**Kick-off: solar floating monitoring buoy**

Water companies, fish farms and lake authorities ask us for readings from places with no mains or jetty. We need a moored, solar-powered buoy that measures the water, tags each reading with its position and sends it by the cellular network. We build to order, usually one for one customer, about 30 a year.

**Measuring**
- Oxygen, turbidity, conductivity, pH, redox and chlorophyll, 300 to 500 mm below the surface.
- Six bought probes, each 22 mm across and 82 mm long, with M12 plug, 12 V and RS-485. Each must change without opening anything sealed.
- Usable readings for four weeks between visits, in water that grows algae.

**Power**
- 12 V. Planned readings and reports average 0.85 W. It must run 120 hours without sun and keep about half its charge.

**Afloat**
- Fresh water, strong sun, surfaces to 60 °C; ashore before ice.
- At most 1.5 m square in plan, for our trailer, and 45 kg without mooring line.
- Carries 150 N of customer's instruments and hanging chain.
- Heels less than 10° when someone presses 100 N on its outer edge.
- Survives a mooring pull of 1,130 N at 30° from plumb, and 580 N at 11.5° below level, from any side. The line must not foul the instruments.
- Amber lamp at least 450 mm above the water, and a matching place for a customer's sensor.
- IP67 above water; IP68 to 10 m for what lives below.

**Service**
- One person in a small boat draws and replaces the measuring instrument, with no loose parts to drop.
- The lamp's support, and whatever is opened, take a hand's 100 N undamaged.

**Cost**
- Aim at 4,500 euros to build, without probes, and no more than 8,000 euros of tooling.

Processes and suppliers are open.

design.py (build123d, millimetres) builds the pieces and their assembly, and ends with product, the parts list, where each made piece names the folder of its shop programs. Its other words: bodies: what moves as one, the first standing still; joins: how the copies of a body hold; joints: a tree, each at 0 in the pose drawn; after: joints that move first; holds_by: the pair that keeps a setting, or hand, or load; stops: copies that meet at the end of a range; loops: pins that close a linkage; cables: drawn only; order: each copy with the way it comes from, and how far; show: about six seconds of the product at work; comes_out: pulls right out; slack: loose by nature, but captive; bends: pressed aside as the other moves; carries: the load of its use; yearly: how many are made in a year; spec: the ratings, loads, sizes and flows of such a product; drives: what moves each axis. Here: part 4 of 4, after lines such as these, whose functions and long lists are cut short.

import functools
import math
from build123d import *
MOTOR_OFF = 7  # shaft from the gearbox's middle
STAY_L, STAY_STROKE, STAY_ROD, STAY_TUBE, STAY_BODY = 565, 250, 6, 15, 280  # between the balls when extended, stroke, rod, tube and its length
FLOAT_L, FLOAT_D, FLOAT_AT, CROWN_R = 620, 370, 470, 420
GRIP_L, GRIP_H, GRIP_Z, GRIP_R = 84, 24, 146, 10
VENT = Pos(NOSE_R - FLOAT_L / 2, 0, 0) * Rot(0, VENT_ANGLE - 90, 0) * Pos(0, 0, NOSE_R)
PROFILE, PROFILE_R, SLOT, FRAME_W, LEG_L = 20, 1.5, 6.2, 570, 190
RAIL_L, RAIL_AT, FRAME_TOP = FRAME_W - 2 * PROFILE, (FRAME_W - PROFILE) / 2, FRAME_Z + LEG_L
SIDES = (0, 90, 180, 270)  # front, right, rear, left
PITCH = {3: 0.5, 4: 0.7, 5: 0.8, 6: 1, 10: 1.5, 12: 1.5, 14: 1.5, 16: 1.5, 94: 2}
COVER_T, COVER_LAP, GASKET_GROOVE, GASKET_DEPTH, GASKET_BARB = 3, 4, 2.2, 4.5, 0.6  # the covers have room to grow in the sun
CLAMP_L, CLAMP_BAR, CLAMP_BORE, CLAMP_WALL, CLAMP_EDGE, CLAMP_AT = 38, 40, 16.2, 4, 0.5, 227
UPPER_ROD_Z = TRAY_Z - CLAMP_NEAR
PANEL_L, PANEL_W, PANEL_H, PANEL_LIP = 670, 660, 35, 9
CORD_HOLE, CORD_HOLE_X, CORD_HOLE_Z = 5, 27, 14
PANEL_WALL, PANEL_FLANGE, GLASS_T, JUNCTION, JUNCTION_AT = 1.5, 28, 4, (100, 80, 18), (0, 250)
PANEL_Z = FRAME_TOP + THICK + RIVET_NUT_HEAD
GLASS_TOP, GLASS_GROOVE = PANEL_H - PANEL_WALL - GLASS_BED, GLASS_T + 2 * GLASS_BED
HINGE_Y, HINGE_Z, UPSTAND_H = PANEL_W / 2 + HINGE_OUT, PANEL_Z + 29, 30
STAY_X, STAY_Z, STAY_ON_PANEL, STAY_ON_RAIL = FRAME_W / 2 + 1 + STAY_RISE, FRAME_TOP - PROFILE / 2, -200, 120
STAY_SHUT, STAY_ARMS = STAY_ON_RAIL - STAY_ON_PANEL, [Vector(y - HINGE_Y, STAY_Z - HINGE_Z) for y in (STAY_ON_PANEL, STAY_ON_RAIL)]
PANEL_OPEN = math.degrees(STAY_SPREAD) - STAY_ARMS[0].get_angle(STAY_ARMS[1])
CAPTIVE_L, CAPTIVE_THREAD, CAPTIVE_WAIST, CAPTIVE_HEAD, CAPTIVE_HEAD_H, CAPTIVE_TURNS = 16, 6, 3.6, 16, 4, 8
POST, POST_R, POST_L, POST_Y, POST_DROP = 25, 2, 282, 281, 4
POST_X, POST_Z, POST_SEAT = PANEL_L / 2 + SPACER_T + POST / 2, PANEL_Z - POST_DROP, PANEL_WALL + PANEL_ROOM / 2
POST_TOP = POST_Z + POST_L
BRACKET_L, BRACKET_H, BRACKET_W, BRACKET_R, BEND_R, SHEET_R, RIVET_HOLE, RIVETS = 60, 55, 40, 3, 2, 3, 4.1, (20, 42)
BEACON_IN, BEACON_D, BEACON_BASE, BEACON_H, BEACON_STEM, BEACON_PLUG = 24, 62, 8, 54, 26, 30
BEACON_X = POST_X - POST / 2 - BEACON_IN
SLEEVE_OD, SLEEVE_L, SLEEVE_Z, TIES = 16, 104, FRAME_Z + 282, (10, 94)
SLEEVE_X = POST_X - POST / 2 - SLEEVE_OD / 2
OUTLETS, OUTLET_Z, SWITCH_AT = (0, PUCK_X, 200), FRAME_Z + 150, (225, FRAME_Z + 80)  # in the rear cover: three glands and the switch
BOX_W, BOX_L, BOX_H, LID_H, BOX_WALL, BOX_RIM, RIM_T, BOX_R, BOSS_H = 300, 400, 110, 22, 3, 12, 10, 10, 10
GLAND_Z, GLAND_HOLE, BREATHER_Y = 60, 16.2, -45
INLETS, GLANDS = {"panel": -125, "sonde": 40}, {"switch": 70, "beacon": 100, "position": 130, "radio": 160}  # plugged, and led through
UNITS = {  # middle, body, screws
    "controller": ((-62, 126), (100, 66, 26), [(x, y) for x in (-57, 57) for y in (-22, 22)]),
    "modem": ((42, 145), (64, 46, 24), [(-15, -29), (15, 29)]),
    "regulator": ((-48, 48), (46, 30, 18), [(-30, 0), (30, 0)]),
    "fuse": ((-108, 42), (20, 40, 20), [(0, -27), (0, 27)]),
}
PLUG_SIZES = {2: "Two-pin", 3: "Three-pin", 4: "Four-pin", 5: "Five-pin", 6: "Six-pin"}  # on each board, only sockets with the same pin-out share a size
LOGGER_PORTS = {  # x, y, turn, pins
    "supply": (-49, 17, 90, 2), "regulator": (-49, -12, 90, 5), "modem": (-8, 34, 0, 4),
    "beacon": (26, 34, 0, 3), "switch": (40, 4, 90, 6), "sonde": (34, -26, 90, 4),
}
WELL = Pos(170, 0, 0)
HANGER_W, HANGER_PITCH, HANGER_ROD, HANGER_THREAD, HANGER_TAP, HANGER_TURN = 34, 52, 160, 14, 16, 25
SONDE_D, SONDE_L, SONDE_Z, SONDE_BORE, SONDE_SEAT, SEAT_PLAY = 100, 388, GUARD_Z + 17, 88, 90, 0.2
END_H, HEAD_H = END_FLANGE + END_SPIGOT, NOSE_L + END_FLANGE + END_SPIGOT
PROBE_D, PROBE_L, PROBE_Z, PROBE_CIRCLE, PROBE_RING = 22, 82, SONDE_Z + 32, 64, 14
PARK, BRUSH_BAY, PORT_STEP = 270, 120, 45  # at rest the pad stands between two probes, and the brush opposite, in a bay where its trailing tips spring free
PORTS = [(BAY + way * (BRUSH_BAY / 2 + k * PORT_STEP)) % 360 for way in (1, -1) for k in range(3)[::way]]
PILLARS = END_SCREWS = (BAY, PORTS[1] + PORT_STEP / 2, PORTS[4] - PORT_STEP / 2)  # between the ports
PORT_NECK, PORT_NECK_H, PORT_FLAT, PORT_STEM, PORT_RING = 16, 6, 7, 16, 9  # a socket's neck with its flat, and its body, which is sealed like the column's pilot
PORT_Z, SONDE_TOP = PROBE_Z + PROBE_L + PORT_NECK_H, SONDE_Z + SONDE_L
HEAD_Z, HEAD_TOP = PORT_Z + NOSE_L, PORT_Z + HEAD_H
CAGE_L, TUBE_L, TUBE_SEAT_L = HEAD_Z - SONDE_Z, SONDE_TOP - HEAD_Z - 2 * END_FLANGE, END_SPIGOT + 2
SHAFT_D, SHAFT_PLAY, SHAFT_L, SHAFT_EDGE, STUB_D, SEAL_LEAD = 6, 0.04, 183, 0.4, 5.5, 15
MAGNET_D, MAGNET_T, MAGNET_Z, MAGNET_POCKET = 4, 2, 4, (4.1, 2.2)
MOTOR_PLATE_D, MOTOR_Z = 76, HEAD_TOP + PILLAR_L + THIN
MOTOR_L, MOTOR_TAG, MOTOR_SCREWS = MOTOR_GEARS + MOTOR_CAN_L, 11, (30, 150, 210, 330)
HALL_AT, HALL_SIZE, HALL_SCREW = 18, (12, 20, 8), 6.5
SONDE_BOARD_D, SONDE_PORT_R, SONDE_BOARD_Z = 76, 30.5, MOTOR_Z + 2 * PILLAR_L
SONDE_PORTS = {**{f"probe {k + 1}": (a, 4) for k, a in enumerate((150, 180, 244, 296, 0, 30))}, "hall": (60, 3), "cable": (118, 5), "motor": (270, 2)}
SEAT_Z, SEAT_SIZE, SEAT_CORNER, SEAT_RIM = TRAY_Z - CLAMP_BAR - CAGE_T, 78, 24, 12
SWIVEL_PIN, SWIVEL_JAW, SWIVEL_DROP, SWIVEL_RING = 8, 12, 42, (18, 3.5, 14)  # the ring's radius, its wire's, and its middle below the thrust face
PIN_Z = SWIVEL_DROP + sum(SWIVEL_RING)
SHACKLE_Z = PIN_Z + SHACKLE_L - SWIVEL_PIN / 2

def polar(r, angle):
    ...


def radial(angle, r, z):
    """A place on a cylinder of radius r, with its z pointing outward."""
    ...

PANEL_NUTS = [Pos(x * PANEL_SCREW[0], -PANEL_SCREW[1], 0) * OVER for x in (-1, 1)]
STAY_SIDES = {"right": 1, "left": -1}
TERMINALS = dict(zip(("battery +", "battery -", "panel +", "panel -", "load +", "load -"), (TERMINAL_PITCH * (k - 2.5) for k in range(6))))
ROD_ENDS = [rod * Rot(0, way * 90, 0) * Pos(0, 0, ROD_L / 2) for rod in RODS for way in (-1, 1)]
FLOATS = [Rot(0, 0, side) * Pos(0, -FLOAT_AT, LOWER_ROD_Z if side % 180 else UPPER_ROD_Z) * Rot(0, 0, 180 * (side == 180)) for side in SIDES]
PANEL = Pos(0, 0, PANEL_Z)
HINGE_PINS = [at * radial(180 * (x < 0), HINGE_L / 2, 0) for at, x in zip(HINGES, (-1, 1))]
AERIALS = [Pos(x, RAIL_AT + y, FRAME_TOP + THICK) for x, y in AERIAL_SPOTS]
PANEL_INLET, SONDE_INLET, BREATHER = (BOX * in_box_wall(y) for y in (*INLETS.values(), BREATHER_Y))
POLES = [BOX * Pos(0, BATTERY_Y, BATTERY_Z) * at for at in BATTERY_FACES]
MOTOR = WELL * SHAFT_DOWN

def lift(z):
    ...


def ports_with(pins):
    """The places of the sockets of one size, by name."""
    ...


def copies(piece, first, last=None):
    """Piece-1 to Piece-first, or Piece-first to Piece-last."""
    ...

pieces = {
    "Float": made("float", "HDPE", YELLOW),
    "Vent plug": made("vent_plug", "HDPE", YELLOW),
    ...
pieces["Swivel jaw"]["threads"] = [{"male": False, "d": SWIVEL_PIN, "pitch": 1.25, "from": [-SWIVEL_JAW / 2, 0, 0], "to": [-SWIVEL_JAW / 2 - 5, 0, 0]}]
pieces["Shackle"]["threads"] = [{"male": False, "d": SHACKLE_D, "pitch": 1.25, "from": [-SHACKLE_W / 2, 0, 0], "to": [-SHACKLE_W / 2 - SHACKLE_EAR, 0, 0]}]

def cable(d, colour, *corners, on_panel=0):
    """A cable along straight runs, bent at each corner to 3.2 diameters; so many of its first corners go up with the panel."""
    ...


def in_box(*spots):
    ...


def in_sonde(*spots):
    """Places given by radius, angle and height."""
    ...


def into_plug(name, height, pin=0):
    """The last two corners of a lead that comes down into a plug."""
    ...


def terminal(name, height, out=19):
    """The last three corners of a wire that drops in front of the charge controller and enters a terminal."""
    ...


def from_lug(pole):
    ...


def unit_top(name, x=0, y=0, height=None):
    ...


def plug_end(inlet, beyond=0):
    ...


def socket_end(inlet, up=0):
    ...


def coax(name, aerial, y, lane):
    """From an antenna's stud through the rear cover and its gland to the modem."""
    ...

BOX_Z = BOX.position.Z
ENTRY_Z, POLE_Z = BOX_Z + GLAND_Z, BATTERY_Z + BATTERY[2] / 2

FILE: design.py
JUNCTION_Z, LEAD_R, LOOP_Z = PANEL_Z + GLASS_TOP - GLASS_T - JUNCTION[2] / 2, SONDE_BORE / 2 - 3, SONDE_BOARD_Z + 24
PLUG_Z = POST_TOP - BEACON_STEM - BEACON_PLUG

# Rails
#   Panel, 18 V 3.3 A: one round cable of 2 x 1.5 mm2 from the junction box to the power plug, and two wires from its socket to the controller.
#   Battery, 12.8 V 18 Ah, with its own protection board and thermistor: plus through the 10 A fuse, minus direct, to the controller's battery terminals, 2.5 mm2.
#   Load, 12 V 3 A at most, cut off at 11.5 V: controller to the logger board, and from there through the main switch, which stops every load; charging goes on.
#   3.3 V 0.5 A: the logger's converter, for its controller, clock, card and RS-485 port.
#   Sonde, 12 V within 5%, 0.1 A, 0.5 A with the wiper blocked: the logger's fused high-side switch, the regulator, a signal plug, and the four-core cable with RS-485.
#   5 V 0.1 A: the sonde board's regulator, for its controller, RS-485 port and the Hall switch.
# Loads
#   Wiper motor: an H-bridge on the sonde board, two leads. The bridge holds the current to 0.42 A (1.5 N m; the shaft's stub bears 2.5);
#     over 0.33 A (the rated 1 N m) the controller stops the arm, runs it back to its rest and reports the block. Hall switch: an input of that board, three cores.
#   Six probes: 12 V and RS-485 from the sonde board, four cores each to a sealed socket in the head, into which the probe plugs from outside.
#   Beacon, 0.1 A: the logger's fused low-side switch, two cores, unbroken through the glands to its plug under the lamp. Modem, 0.5 A: its fused high-side switch and RS-485, four cores; a coaxial lead to each antenna.
# Plugs
#   Logger board: supply 2 pins, beacon 3, modem and sonde 4 (the same pin-out, each with a surge diode array on its RS-485 pair), regulator 5, main switch 6.
#   Sonde board: motor 2 pins, Hall switch 3, the six probes 4 (the same pin-out), the cable 5 (four cores and the screen).
cables = [
    cable(6.5, "black", (JUNCTION_AT[0] + JUNCTION[0] / 2, JUNCTION_AT[1], JUNCTION_Z), (95, JUNCTION_AT[1], JUNCTION_Z), (125, 215, OUTLET_Z + 20), (250, 215, OUTLET_Z - 20),
          (250, INLETS["panel"], ENTRY_Z), plug_end(PANEL_INLET), on_panel=1),  # loose beside the hinges, and led round the sonde's way out
    *[cable(2.6, colour, socket_end(PANEL_INLET, o), *in_box((104, INLETS["panel"], GLAND_Z + o), (104, 10, GLAND_Z + o), (UNITS["controller"][0][0] + TERMINALS[name], 10, GLAND_Z + o)),
            *terminal(name, GLAND_Z + o)) for name, colour, o in (("panel +", "red", 2), ("panel -", "black", -2))],
    cable(3, "red", *from_lug(POLES[0]), unit_top("fuse", 0, -15)),
    cable(3, "red", unit_top("fuse", 0, 15), unit_top("fuse", 0, 15, 50), *terminal("battery +", 50)),
    cable(3, "black", *from_lug(POLES[1]), *in_box((0, 24, POLE_Z), (-60, 24, POLE_Z)), *terminal("battery -", POLE_Z)),
    cable(2.2, "red", *terminal("load +", 52, 12)[::-1], *into_plug("supply", BOX_Z + 52, -1)),
    cable(2.2, "black", *terminal("load -", 48, 9.5)[::-1], *into_plug("supply", BOX_Z + 48, 1)),
    cable(5, "black", (SWITCH_AT[0], RAIL_AT - COVER_T / 2 - 24, SWITCH_AT[1]), (SWITCH_AT[0], 220, SWITCH_AT[1]), (SWITCH_AT[0], 110, ENTRY_Z - 30), (135, 110, ENTRY_Z - 30),
          (105, GLANDS["switch"], ENTRY_Z), *into_plug("switch", ENTRY_Z)),  # clear of the sonde's way out
    cable(4, "grey", unit_top("regulator"), unit_top("regulator", height=54), *into_plug("regulator", BOX_Z + 54)),
    cable(4, "grey", unit_top("modem", 0, -10), unit_top("modem", 0, -10, 56), *into_plug("modem", BOX_Z + 56)),
    coax("radio", AERIALS[0], 232, 120),
    coax("position", AERIALS[1], 248, 150),
    cable(5, "black", (BEACON_X, POST_Y, PLUG_Z), (BEACON_X, POST_Y, PLUG_Z - 7), (SLEEVE_X, POST_Y, PLUG_Z - 23), (SLEEVE_X, POST_Y, SLEEVE_Z - 14), (324, 346, PANEL_Z + PANEL_H + 8), (300, 346, OUTLET_Z),
          (OUTLETS[2], 346, OUTLET_Z), (OUTLETS[2], 240, OUTLET_Z), (OUTLETS[2], 180, ENTRY_Z), (OUTLETS[2], GLANDS["beacon"], ENTRY_Z), *into_plug("beacon", ENTRY_Z), on_panel=5),
    cable(3, "grey", *into_plug("cable", LOOP_Z + 6)[::-1], *in_sonde((32, 60, LOOP_Z + 8), (32, 330, LOOP_Z + 10), (32, 240, LOOP_Z + 12), (0, 0, LOOP_Z + 14), (0, 0, SONDE_TOP - END_H))),  # a loop, so that the cap draws off
    cable(6, "black", *in_sonde((0, 0, SONDE_TOP - END_H), (0, 0, OUTLET_Z)), (SWITCH_AT[0], INLETS["sonde"], OUTLET_Z), (SWITCH_AT[0], INLETS["sonde"], ENTRY_Z), plug_end(SONDE_INLET)),
    cable(4, "grey", socket_end(SONDE_INLET), *into_plug("sonde", ENTRY_Z)),
    *[cable(2.5, "grey", *in_sonde((PROBE_CIRCLE / 2, a, PORT_Z + PORT_STEM), (PROBE_CIRCLE / 2, a, HEAD_TOP + 7), (LEAD_R, a, HEAD_TOP + 30), (LEAD_R, a, LOOP_Z)), *into_plug(f"probe {k + 1}", LOOP_Z))
      for k, a in enumerate(PORTS)],
    cable(2.5, "grey", *in_sonde((HALL_AT + HALL_SIZE[0] / 2, PARK, HEAD_TOP + MAGNET_Z), (LEAD_R, PARK, HEAD_TOP + MAGNET_Z), (LEAD_R, PARK, LOOP_Z)), *into_plug("hall", LOOP_Z)),
    *[cable(1.6, colour, *[(MOTOR * Pos(-pin * MOTOR_TAG, -MOTOR_OFF, -MOTOR_L - z)).position for z in (6, 14)], *in_sonde((LEAD_R, 270 + pin * 18, MOTOR_Z + MOTOR_L + 14), (LEAD_R, 270 + pin * 18, LOOP_Z - 4)),
            *into_plug("motor", LOOP_Z - 4, pin)) for pin, colour in ((-1, "red"), (1, "black"))],
    cable(2, "black", *[(x - CORD_HOLE_X, y, z) for x, y, z in (  # the cord from the panel's rim round the front float's handle, which is untied to open the panel
        (-1, 8 - PANEL_W / 2, PANEL_Z + CORD_HOLE_Z), (-1, -6 - PANEL_W / 2, PANEL_Z + CORD_HOLE_Z), (2, 60 - FLOAT_AT, UPPER_ROD_Z + 196), (0, -19 - FLOAT_AT, UPPER_ROD_Z + 188),
        (0, -19 - FLOAT_AT, UPPER_ROD_Z + GRIP_Z), (4, 24 - FLOAT_AT, UPPER_ROD_Z + GRIP_Z), (6, 62 - FLOAT_AT, UPPER_ROD_Z + 190), (1, -8 - PANEL_W / 2, PANEL_Z + CORD_HOLE_Z), (1, 8 - PANEL_W / 2, PANEL_Z + CORD_HOLE_Z))], on_panel=9),
]


def put(names, way=None, travel=30, **more):
    return {"put": [names] if isinstance(names, str) else names, **({"from": [round(v, 4) for v in way], "travel": travel} if way else {}), **more}


def group(name, way, travel, *steps):
    """Built aside, then put in as one."""
    return [{"group": name, "steps": list(steps)}, put(f"@{name}", way, travel)]


def outward(place):
    return tuple(Plane(place).z_dir)


def one_by_one(names, places, travel=30):
    return [put(name, outward(place), travel) for name, place in zip(names, places)]


ABOVE, BELOW, RIGHT, LEFT, REAR, FRONT = (0, 0, 1), (0, 0, -1), (1, 0, 0), (-1, 0, 0), (0, 1, 0), (0, -1, 0)
ALONG_SIDE, OUT_OF_SIDE = (RIGHT, REAR, LEFT, FRONT), (FRONT, RIGHT, REAR, LEFT)
PROBE_NAMES = [f"{name} probe-1" for name in ("pH", "Turbidity", "Oxygen", "Conductivity", "Chlorophyll", "Redox")]
SOLAR_PARTS = ["Panel frame-1", "Panel bed-1", "Panel laminate-1", "Panel cells-1", "Panel ribbons-1", "Junction box-1"]
BEACON_PARTS = ["Beacon base-1", "Beacon stem-1", "Beacon LED lamp-1", "Beacon lens-1"]
SOCKET_COPIES = {port: f"{size} socket-{k}" for pins, size in PLUG_SIZES.items() for k, port in enumerate(ports_with(pins), 1)}
LOGGER_SOCKETS, SONDE_SOCKETS = ([SOCKET_COPIES[port] for port in ports] for ports in (LOGGER_PORTS, SONDE_PORTS))
LOGGER_PLUGS, SONDE_PLUGS = ([name.replace("socket", "plug") for name in names] for names in (LOGGER_SOCKETS, SONDE_SOCKETS))
TO_FLAT, TUBE_WAYS = (*polar(1, PARK + 90), 0), [radial(a, 1, 0) for a in END_SCREWS]


def rail_steps(k, upper):
    """A rail with its nuts slid in and its gasket pressed in."""
    number = k + 1 + 4 * upper
    nuts = copies("Slot nut", 21 + 2 * k, 22 + 2 * k) + copies("Slot nut", 29, 30) * (k == 2) + [f"Slot nut-{35 + k // 2}"] * (k % 2) if upper else copies("Slot nut", 3 * k + 1, 3 * k + 3)
    return group(f"rail {number}", ABOVE, 40 if upper else LEG_L + 10, put(f"Rail-{number}"), put(nuts, ALONG_SIDE[k], RAIL_L), put(f"Rail gasket-{number}", BELOW if upper else ABOVE, 10))


def gland_parts(k):
    return [f"Cable gland-{k}", f"Gland seal-{k}", f"Gland dome-{k}"]


def rod_steps(k):
    back, ahead = ALONG_SIDE[(k + 2) % 4], ALONG_SIDE[k]
    return group(f"rod {k + 1}", BELOW, 60, put(f"Cross rod-{k + 1}"), put(f"Rod end-{2 * k + 1}", back), put(f"Rod end-{2 * k + 2}", ahead),
                 put(f"Rod clamp-{2 * k + 1}", back, 310), put(f"Rod clamp-{2 * k + 2}", ahead, 310), put(copies("Rod pin", 2 * k + 1, 2 * k + 2), OUT_OF_SIDE[k], 50),
                 put(copies("Clamp sleeve", 4 * k + 1, 4 * k + 4), ABOVE, 50))


def stay_steps(k):
    out, tube, rod = (RIGHT, LEFT)[k - 1], [f"Gas spring tube-{k}", f"Ball stud-{k}"], [f"Gas spring rod-{k}", f"Ball stud-{k + 2}"]
    spring = [put(rod), put("Stay lock-1", FRONT, 300), put(tube, FRONT, 300)] if k == 1 else [put(tube + rod)]  # the right one comes with its lock, which its maker slips on before the tube
    return [put(f"Stay washer-{k}", out), *group(f"gas spring {k}", out, 60, *spring),
            *group(f"stay bracket {k}", out, 60, put(f"Stay bracket-{k}"), put(f"Stay nut-{k}", out)), put(rivets(3 + 2 * k, True), BELOW)]


def rivets(first, short=False):
    """A pair, with their mandrels."""
    return [name for piece in (("Short rivet", "Short mandrel") if short else ("Blind rivet", "Rivet mandrel")) for name in copies(piece, first, first + 1)]


def post_steps(k):
    inward, out = (RIGHT, LEFT) if k == 0 else (LEFT, RIGHT)
    beacon = [*group("beacon", ABOVE, 45, put(BEACON_PARTS)), put("Locknut-2", BELOW, 40), put("Beacon plug-1", BELOW, 15),
              put("Cable sleeve-1", inward), put(copies("Cable tie", 2), in_place="tied")]
    return [put(f"Post spacer-{2 * k + 1}", inward, 40), put(f"Post spacer-{2 * k + 2}", out),
            *group(f"post {k + 1}", out, 90, put(f"Post-{k + 1}"), put(f"Post plug-{k + 1}", BELOW, 40), put(("Top plate-1", "Beacon plate-1")[k], inward), put(rivets(2 * k + 1), inward), *beacon * k),
            put(copies("Post screw", 2 * k + 1, 2 * k + 2), inward, 60)]


order = [
    put("Tray-1"), put(copies("Clamp nut", 16), ABOVE),
    put(copies("Leg", 4), ABOVE), put(copies("Leg screw", 4), BELOW),
    *[put(f"Leg gasket-{2 * k + turn + 1}", ALONG_SIDE[(k + turn) % 4], 10) for k in range(4) for turn in (0, 1)],
    *group("cross rail 1", ABOVE, 30, put("Rail-9"), put(copies("Slot nut", 13, 16) + copies("Slot nut", 31, 32), REAR, RAIL_L)),
    *group("cross rail 2", ABOVE, 30, put("Rail-10"), put(copies("Slot nut", 17, 20) + copies("Slot nut", 33, 34), REAR, RAIL_L)),
    *[step for k in range(4) for step in rail_steps(k, False)],
    put(copies("Tray screw", 20), BELOW),
    put(copies("Cover", 3), ABOVE, LEG_L),
    *group("rear cover", ABOVE, LEG_L, put("Rear cover-1"), *[put(gland_parts(k), REAR) for k in (5, 6, 7)], put(copies("Gland nut", 5, 7), FRONT),
           put("Main switch-1", FRONT), put("Switch boot-1", REAR)),
    *[step for k in range(4) for step in rail_steps(k, True)],
    put(copies("Corner plate", 2), ABOVE),
    *[step for k in (1, 2) for step in group(f"hinge plate {k}", ABOVE, 30, put(f"Hinge plate-{k}"), put(f"Fixed leaf-{k}", FRONT), put(rivets(3 + 2 * k), FRONT))],
    *group("antennas", ABOVE, 30, put("Antenna plate-1"), put(["Antenna-1", "Position antenna-1"], ABOVE), put(copies("Antenna nut", 2), BELOW)),
    put(copies("Leg screw", 5, 8) + copies("Plate screw", 10), ABOVE),
    *group("guard", BELOW, 80, put("Guard-1"), put("Guard flange-1", ABOVE, 50), put(copies("Hanger stud", 2), BELOW, 40)), put(copies("Well screw", 4), ABOVE, 200),
    *[step for k in (1, 3, 0, 2) for step in rod_steps(k)],
    put(copies("Cage seat", 4), BELOW), put(copies("Clamp washer", 16), BELOW), put(copies("Clamp screw", 16), BELOW, 60),
    *group("box", ABOVE, 200, put("Box-1"), *[put(gland_parts(k), RIGHT) for k in range(1, 5)], put(["Breather-1", "Power socket-1", "Signal socket-1"], RIGHT),
           put(copies("Gland nut", 4) + ["Locknut-1"] + copies("Socket nut", 2), path=[[-25, 0, 0], [0, 0, BOX_H]]), put(copies("Battery pad", 2), ABOVE, BOX_H),
           *group("electronics", ABOVE, BOX_H + 10, put("Mounting plate-1"), put(copies("Unit nut", 12) + copies("Logger standoff", 4), BELOW),
                  put(["Charge controller-1", *copies("Controller terminal", 6)], ABOVE), put(["Modem-1", "Regulator-1", "Fuse holder-1"], ABOVE), put(copies("Unit screw", 10), ABOVE),
                  *group("logger", ABOVE, 20, put("Logger board-1"), put(LOGGER_SOCKETS, ABOVE)), put(copies("Logger screw", 4), ABOVE)),
           put(copies("Unit screw", 13, 18), ABOVE, BOX_H)),
    put(copies("Lug washer", 4), ABOVE, 200), put(copies("Lug screw", 4), ABOVE, 200),
    *group("battery", ABOVE, 200, put(["Battery-1", *copies("Battery post", 2)]), put(copies("Ring lug", 2), REAR), put(copies("Pole screw", 2), REAR)),
    *group("strap", ABOVE, 200, put("Battery strap-1"), put("Battery pad-3", BELOW, 90)), put(copies("Unit screw", 11, 12), ABOVE, 200),
    {"group": "sonde", "steps": [put("Sonde head-1"), put("Tube O-ring-1", ABOVE, 20),
           *group("column", BELOW, 60, put("Wiper column-1"), put("Wiper bush-1", BELOW), put("Shaft seal-1", BELOW), put("Shaft seal-2", BELOW), put("Wiper bush-2", ABOVE), put("Column O-ring-1", ABOVE, 60)),
           *[step for k in range(1, 7) for step in group(f"socket {k}", BELOW, 110, put(f"Probe socket-{k}"), put(f"Port O-ring-{k}", ABOVE))],
           put("Socket plate-1", BELOW, 100), put(copies("Socket screw", 3), BELOW),
           put("Hall switch-1", ABOVE), put(copies("Hall screw", 2), ABOVE),
           *group("shaft", ABOVE, SHAFT_L, put("Coupling-1"), put("Parking magnet-1", (*polar(1, PARK), 0), 10), put("Wiper shaft-1", BELOW), put("Spring pin-2", TO_FLAT)),
           put(copies("Pillar", 3), ABOVE),
           *group("motor", ABOVE, 30, put(["Wiper motor-1", "Wiper motor shaft-1"]), put("Motor plate-1", BELOW), put(copies("Motor washer", 4), BELOW), put(copies("Motor screw", 4), BELOW)),
           put(copies("Pillar", 4, 6), ABOVE, 80), put("Set screw-1", TO_FLAT, 50), put(copies("Pillar", 7, 9), ABOVE),
           *group("sonde board", ABOVE, 20, put("Sonde board-1"), put(SONDE_SOCKETS, ABOVE)), put(copies("Board screw", 3), ABOVE), put(SONDE_PLUGS, ABOVE),
           put("Sonde tube-1", ABOVE, 180), *one_by_one(copies("Tube screw", 3), TUBE_WAYS),
           *group("cap", ABOVE, 40, put("Sonde cap-1"), put("Tube O-ring-2", BELOW, 20), put(gland_parts(9), ABOVE)),
           *one_by_one(copies("Tube screw", 4, 6), TUBE_WAYS),
           *group("arm", BELOW, 30, put("Wiper arm-1"), put(["Wiper pad-1", "Brush-1"], ABOVE)), put("Spring pin-1", TO_FLAT, 50),
           put(PROBE_NAMES, BELOW, 60), put("Probe cage-1", BELOW, CAGE_L),
           put(copies("Hanger rod", 2), ABOVE), put(copies("Hanger nut", 2), ABOVE, HANGER_ROD), put(copies("Hanger nut", 3, 4), ABOVE),
           *group("hanger", ABOVE, 30, put("Hanger-1"), put(gland_parts(8), ABOVE), put("Gland nut-8", BELOW)), put(copies("Hanger lock nut", 2), ABOVE)]},
    put("@sonde", ABOVE, FRAME_TOP, turn={"at": list(WELL.position), "axis": [0, 0, 1], "angle": HANGER_TURN}),
    put(copies("Wing nut", 2), ABOVE, 200), put(["Power plug-1", "Signal plug-1"], path=[[20, 0, 0], [0, 0, LEG_L]]),
    put(LOGGER_PLUGS + ["Fuse-1"], ABOVE, 160), put("Lid seal-1", ABOVE, 80), put("Box lid-1", ABOVE, 80), put(copies("Lid screw", 8), ABOVE, 80),
    *group("panel", ABOVE, 30, put(SOLAR_PARTS),
           put(copies("Rivet nut", 2), BELOW), put(copies("Moving leaf", 2), REAR), put(rivets(1, True) + rivets(3, True), REAR), *post_steps(0), *post_steps(1)),
    *one_by_one(copies("Hinge pin", 2), HINGE_PINS, 70), put(copies("Hinge clip", 2), ABOVE),
    *stay_steps(1), *stay_steps(2), put(copies("Panel screw", 2), BELOW),
    *one_by_one(copies("Ear washer", 8), ROD_ENDS, 70), *one_by_one(copies("Ear sleeve", 8), ROD_ENDS, 70),
    *[step for k in range(4) for step in group(f"float {k + 1}", OUT_OF_SIDE[k], 80, put(f"Float-{k + 1}"), put(f"Vent plug-{k + 1}", outward(FLOATS[k] * VENT), 15))],
    *one_by_one(copies("Ear washer", 9, 16), ROD_ENDS), *one_by_one(copies("Float nut", 8), ROD_ENDS),
    *group("cage", BELOW, SEAT_Z, put("Eye plate-1"), put("Pad eye-1", BELOW), *[put(name, ABOVE) for name in copies("Cage leg", 4)], put(copies("Cage lug", 4), ABOVE)),
    put(copies("Cage washer", 8), BELOW), put(copies("Cage screw", 8), BELOW),
    *[put(copies("Cage nut", 2 * k + 1, 2 * k + 2), path=[[0, 0, 15], [round(v) for v in polar(-CLAMP_AT / 2, side + 45)] + [0], [0, 0, -CLAMP_BAR]]) for k, side in enumerate(SIDES)],
    put("Shackle-1", BELOW), put("Shackle pin-1", RIGHT, 60),
    put(["Swivel jaw-1", "Swivel eye-1"], BELOW), put("Swivel pin-1", REAR, 60),
]

joins = [
    *[[name, "Tray-1", "press"] for name in copies("Clamp nut", 16)],
    *[[name, "Mounting plate-1", "press"] for name in copies("Unit nut", 12) + copies("Logger standoff", 4)],
    *[[f"Rail gasket-{k}", f"Rail-{k}", "snap"] for k in range(1, 9)], *[[f"Leg gasket-{k + 1}", f"Leg-{k // 2 + 1}", "snap"] for k in range(8)],
    *[[f"Rod end-{k + 1}", f"Cross rod-{k // 2 + 1}", "weld"] for k in range(8)],  # TIG, all round in the groove, and ground flush
    *[[f"Rod pin-{k + 1}", name, "press"] for k in range(8) for name in (f"Cross rod-{k // 2 + 1}", f"Rod clamp-{k + 1}")],
    ["Pad eye-1", "Eye plate-1", "weld"], *[[f"Cage leg-{k}", name, "weld"] for k in range(1, 5) for name in ("Eye plate-1", f"Cage lug-{k}")],  # the cage is TIG welded all round, in a jig
    *[[f"Vent plug-{k}", f"Float-{k}", "weld"] for k in range(1, 5)],  # spin welded
    *[[name, "Panel frame-1", "crimp"] for name in copies("Rivet nut", 2)],
    *[[f"Rivet mandrel-{k}", f"Blind rivet-{k}", "crimp"] for k in range(1, 9)],  # the rivet closes on its mandrel as it is pulled
    *[[f"Short mandrel-{k}", f"Short rivet-{k}", "crimp"] for k in range(1, 9)],
    *[[f"Blind rivet-{k + 1}", ("Top plate-1", "Beacon plate-1")[k // 2], "stake"] for k in range(4)],
    *[[f"Stay nut-{k}", f"Stay bracket-{k}", "press"] for k in (1, 2)], *[[f"Hinge clip-{k}", f"Hinge pin-{k}", "snap"] for k in (1, 2)],
    ["Stay lock-1", "Gas spring rod-1", "snap"],
    *[[name, "Post-2", "tie"] for name in copies("Cable tie", 2)], *[[name, "Cable sleeve-1", "tie"] for name in copies("Cable tie", 2)],
    *[[name, "Logger board-1", "solder"] for name in LOGGER_SOCKETS], *[[name, "Sonde board-1", "solder"] for name in SONDE_SOCKETS],
    ["Battery pad-1", "Box-1", "glue"], ["Battery pad-2", "Box-1", "glue"], ["Battery pad-3", "Battery strap-1", "glue"],
    ["Guard flange-1", "Guard-1", "glue"],  # solvent cement
    *[[name, "Wiper column-1", "press"] for name in copies("Wiper bush", 2) + copies("Shaft seal", 2)],
    *[[name, "Wiper shaft-1", "press"] for name in copies("Spring pin", 2)], ["Spring pin-1", "Wiper arm-1", "press"], ["Spring pin-2", "Coupling-1", "press"],
    ["Parking magnet-1", "Coupling-1", "glue"], ["Wiper pad-1", "Wiper arm-1", "glue"], ["Brush-1", "Wiper arm-1", "glue"],
    ["Panel bed-1", "Panel frame-1", "glue"], ["Panel laminate-1", "Panel bed-1", "glue"],
    ["Panel cells-1", "Panel laminate-1", "glue"], ["Panel ribbons-1", "Panel cells-1", "glue"], ["Junction box-1", "Panel laminate-1", "glue"],
]

UNDONE = 360 * CAPTIVE_TURNS

product = {
    "name": "Solar water-monitoring buoy",
    "yearly": 30,
    "pieces": pieces,
    "bodies": {
        "frame": ["Tray-1"],
        "wiper": ["Wiper motor shaft-1", "Coupling-1", "Parking magnet-1", "Set screw-1", "Wiper shaft-1", *copies("Spring pin", 2), "Wiper arm-1", "Wiper pad-1", "Brush-1"],
        "panel": [*SOLAR_PARTS, *copies("Rivet nut", 2), *copies("Moving leaf", 2), *copies("Short rivet", 8), *copies("Short mandrel", 8), *copies("Stay bracket", 2), *copies("Stay nut", 2), *copies("Ball stud", 2),
                  *copies("Post", 2), *copies("Post spacer", 4), *copies("Post plug", 2), *copies("Post screw", 4), "Top plate-1", "Beacon plate-1", *rivets(1), *rivets(3),
                  *BEACON_PARTS, "Locknut-2", "Beacon plug-1", "Cable sleeve-1", *copies("Cable tie", 2)],
        **{f"{side} stay {half}": [f"Gas spring {half}-{k}"] + ["Stay lock-1"] * (k == 1 and half == "rod") for k, side in enumerate(STAY_SIDES, 1) for half in ("tube", "rod")},
        "left screw": ["Panel screw-1"],
        "right screw": ["Panel screw-2"],
        "shackle": ["Shackle-1", "Shackle pin-1"],
        "mooring jaw": ["Swivel jaw-1", "Swivel pin-1"],
        "mooring eye": ["Swivel eye-1"],
    },
    "joins": joins,
    "joints": [
        {"name": "wiper", "type": "hinge", "on": "frame", "moves": "wiper", "at": list((WELL * lift(HEAD_Z)).position), "axis": [0, 0, 1]},
        {"name": "shackle", "type": "hinge", "on": "frame", "moves": "shackle", "at": [0, 0, SHACKLE_Z], "axis": [1, 0, 0], "slack": True},
        {"name": "jaw", "type": "hinge", "on": "shackle", "moves": "mooring jaw", "at": [0, 0, PIN_Z], "axis": [0, 1, 0], "slack": True},
        {"name": "swivel", "type": "hinge", "on": "mooring jaw", "moves": "mooring eye", "at": [0, 0, PIN_Z - SWIVEL_DROP], "axis": [0, 0, 1]},
        *[{"name": name, "type": "screw", "on": "panel", "moves": name, "at": list((PANEL * at).position), "axis": [0, 0, 1], "pitch": PITCH[5], "range": [-UNDONE, 0], "comes_out": True}
          for name, at in zip(("left screw", "right screw"), PANEL_NUTS)],  # out of the panel's nuts, each hangs by its waist in its corner plate
        {"name": "panel", "type": "hinge", "on": "frame", "moves": "panel", "at": [0, HINGE_Y, HINGE_Z], "axis": [-1, 0, 0], "range": [0, PANEL_OPEN],
         "after": {"left screw": -UNDONE, "right screw": -UNDONE}, "holds_by": ["Gas spring tube-1", "Gas spring rod-1", "Stay lock-1"]},
        *[joint for side, x in STAY_SIDES.items() for joint in (
            {"name": f"{side} stay swing", "type": "hinge", "on": "panel", "moves": f"{side} stay tube", "at": [x * STAY_X, STAY_ON_PANEL, STAY_Z], "axis": [1, 0, 0]},
            {"name": f"{side} stay", "type": "slide", "on": f"{side} stay tube", "moves": f"{side} stay rod", "at": [x * STAY_X, STAY_ON_RAIL, STAY_Z], "axis": [0, 1, 0], "range": [0, STAY_L - STAY_SHUT]})],
    ],
    "loops": [{"between": [f"{side} stay rod", "frame"], "at": [x * STAY_X, STAY_ON_RAIL, STAY_Z], "axis": [1, 0, 0]} for side, x in STAY_SIDES.items()],

    "stops": [{"joint": "panel", "at": 0, "between": ["Rivet nut-1", "Corner plate-1"]}],
    "bends": [["Brush-1", name] for name in PROBE_NAMES],  # each probe bends the bristles' tips aside
    "drives": [{"joint": "wiper", "by": ["Wiper motor-1", "Wiper motor shaft-1"], "rated": 1, "peak": 1.5, "speed": 60, "brake": False}],  # the gears bear 2; the driver's current limit sets the peak
    "cables": cables,
    "order": order,
    "show": [
        {"light": True, "seconds": 0.5},
        {"move": {"wiper": 180, "jaw": 25, "swivel": 120}, "seconds": 3, "steady": True},
        {"light": False, "seconds": 0.3},
        {"move": {"wiper": 360, "jaw": -25, "swivel": -90}, "seconds": 3, "steady": True},
        {"light": True, "seconds": 0.5},
    ],
    "carries": [{"on": ["Tray-1"], "newtons": 150}],
    "spec": {
        "grams": 35000,
        "size": [2 * FLOAT_AT + FLOAT_D, 2 * FLOAT_AT + FLOAT_D, None],
        "volts": 12, "watts": 0.85, "run_hours": 120,  # the day's mean, and to half charge without sun
        "ip": 67,  # of the box and the fittings above the water, while the sonde is IP68; the covered frame is open and drains
        "loads": [{"on": "Swivel eye-1", "newtons": 1130, "way": [0.5, 0, -0.87]},  # all the floats' reserve, led toward the guard
                  {"on": "Swivel eye-1", "newtons": 580, "way": [0.98, 0, -0.2]},  # the same side pull, on a taut line five times as long as the water is deep
                  {"joint": "panel", "newtons": 100},  # a hand on the open panel's edge
                  {"on": "Post-1", "newtons": 100, "way": [-1, 0, 0], "at": [POST / 2 - POST_X, POST_Y, POST_TOP - RIVETS[0] / 2]}, {"joint": "wiper", "newton_metres": 0.3}],
    },
}
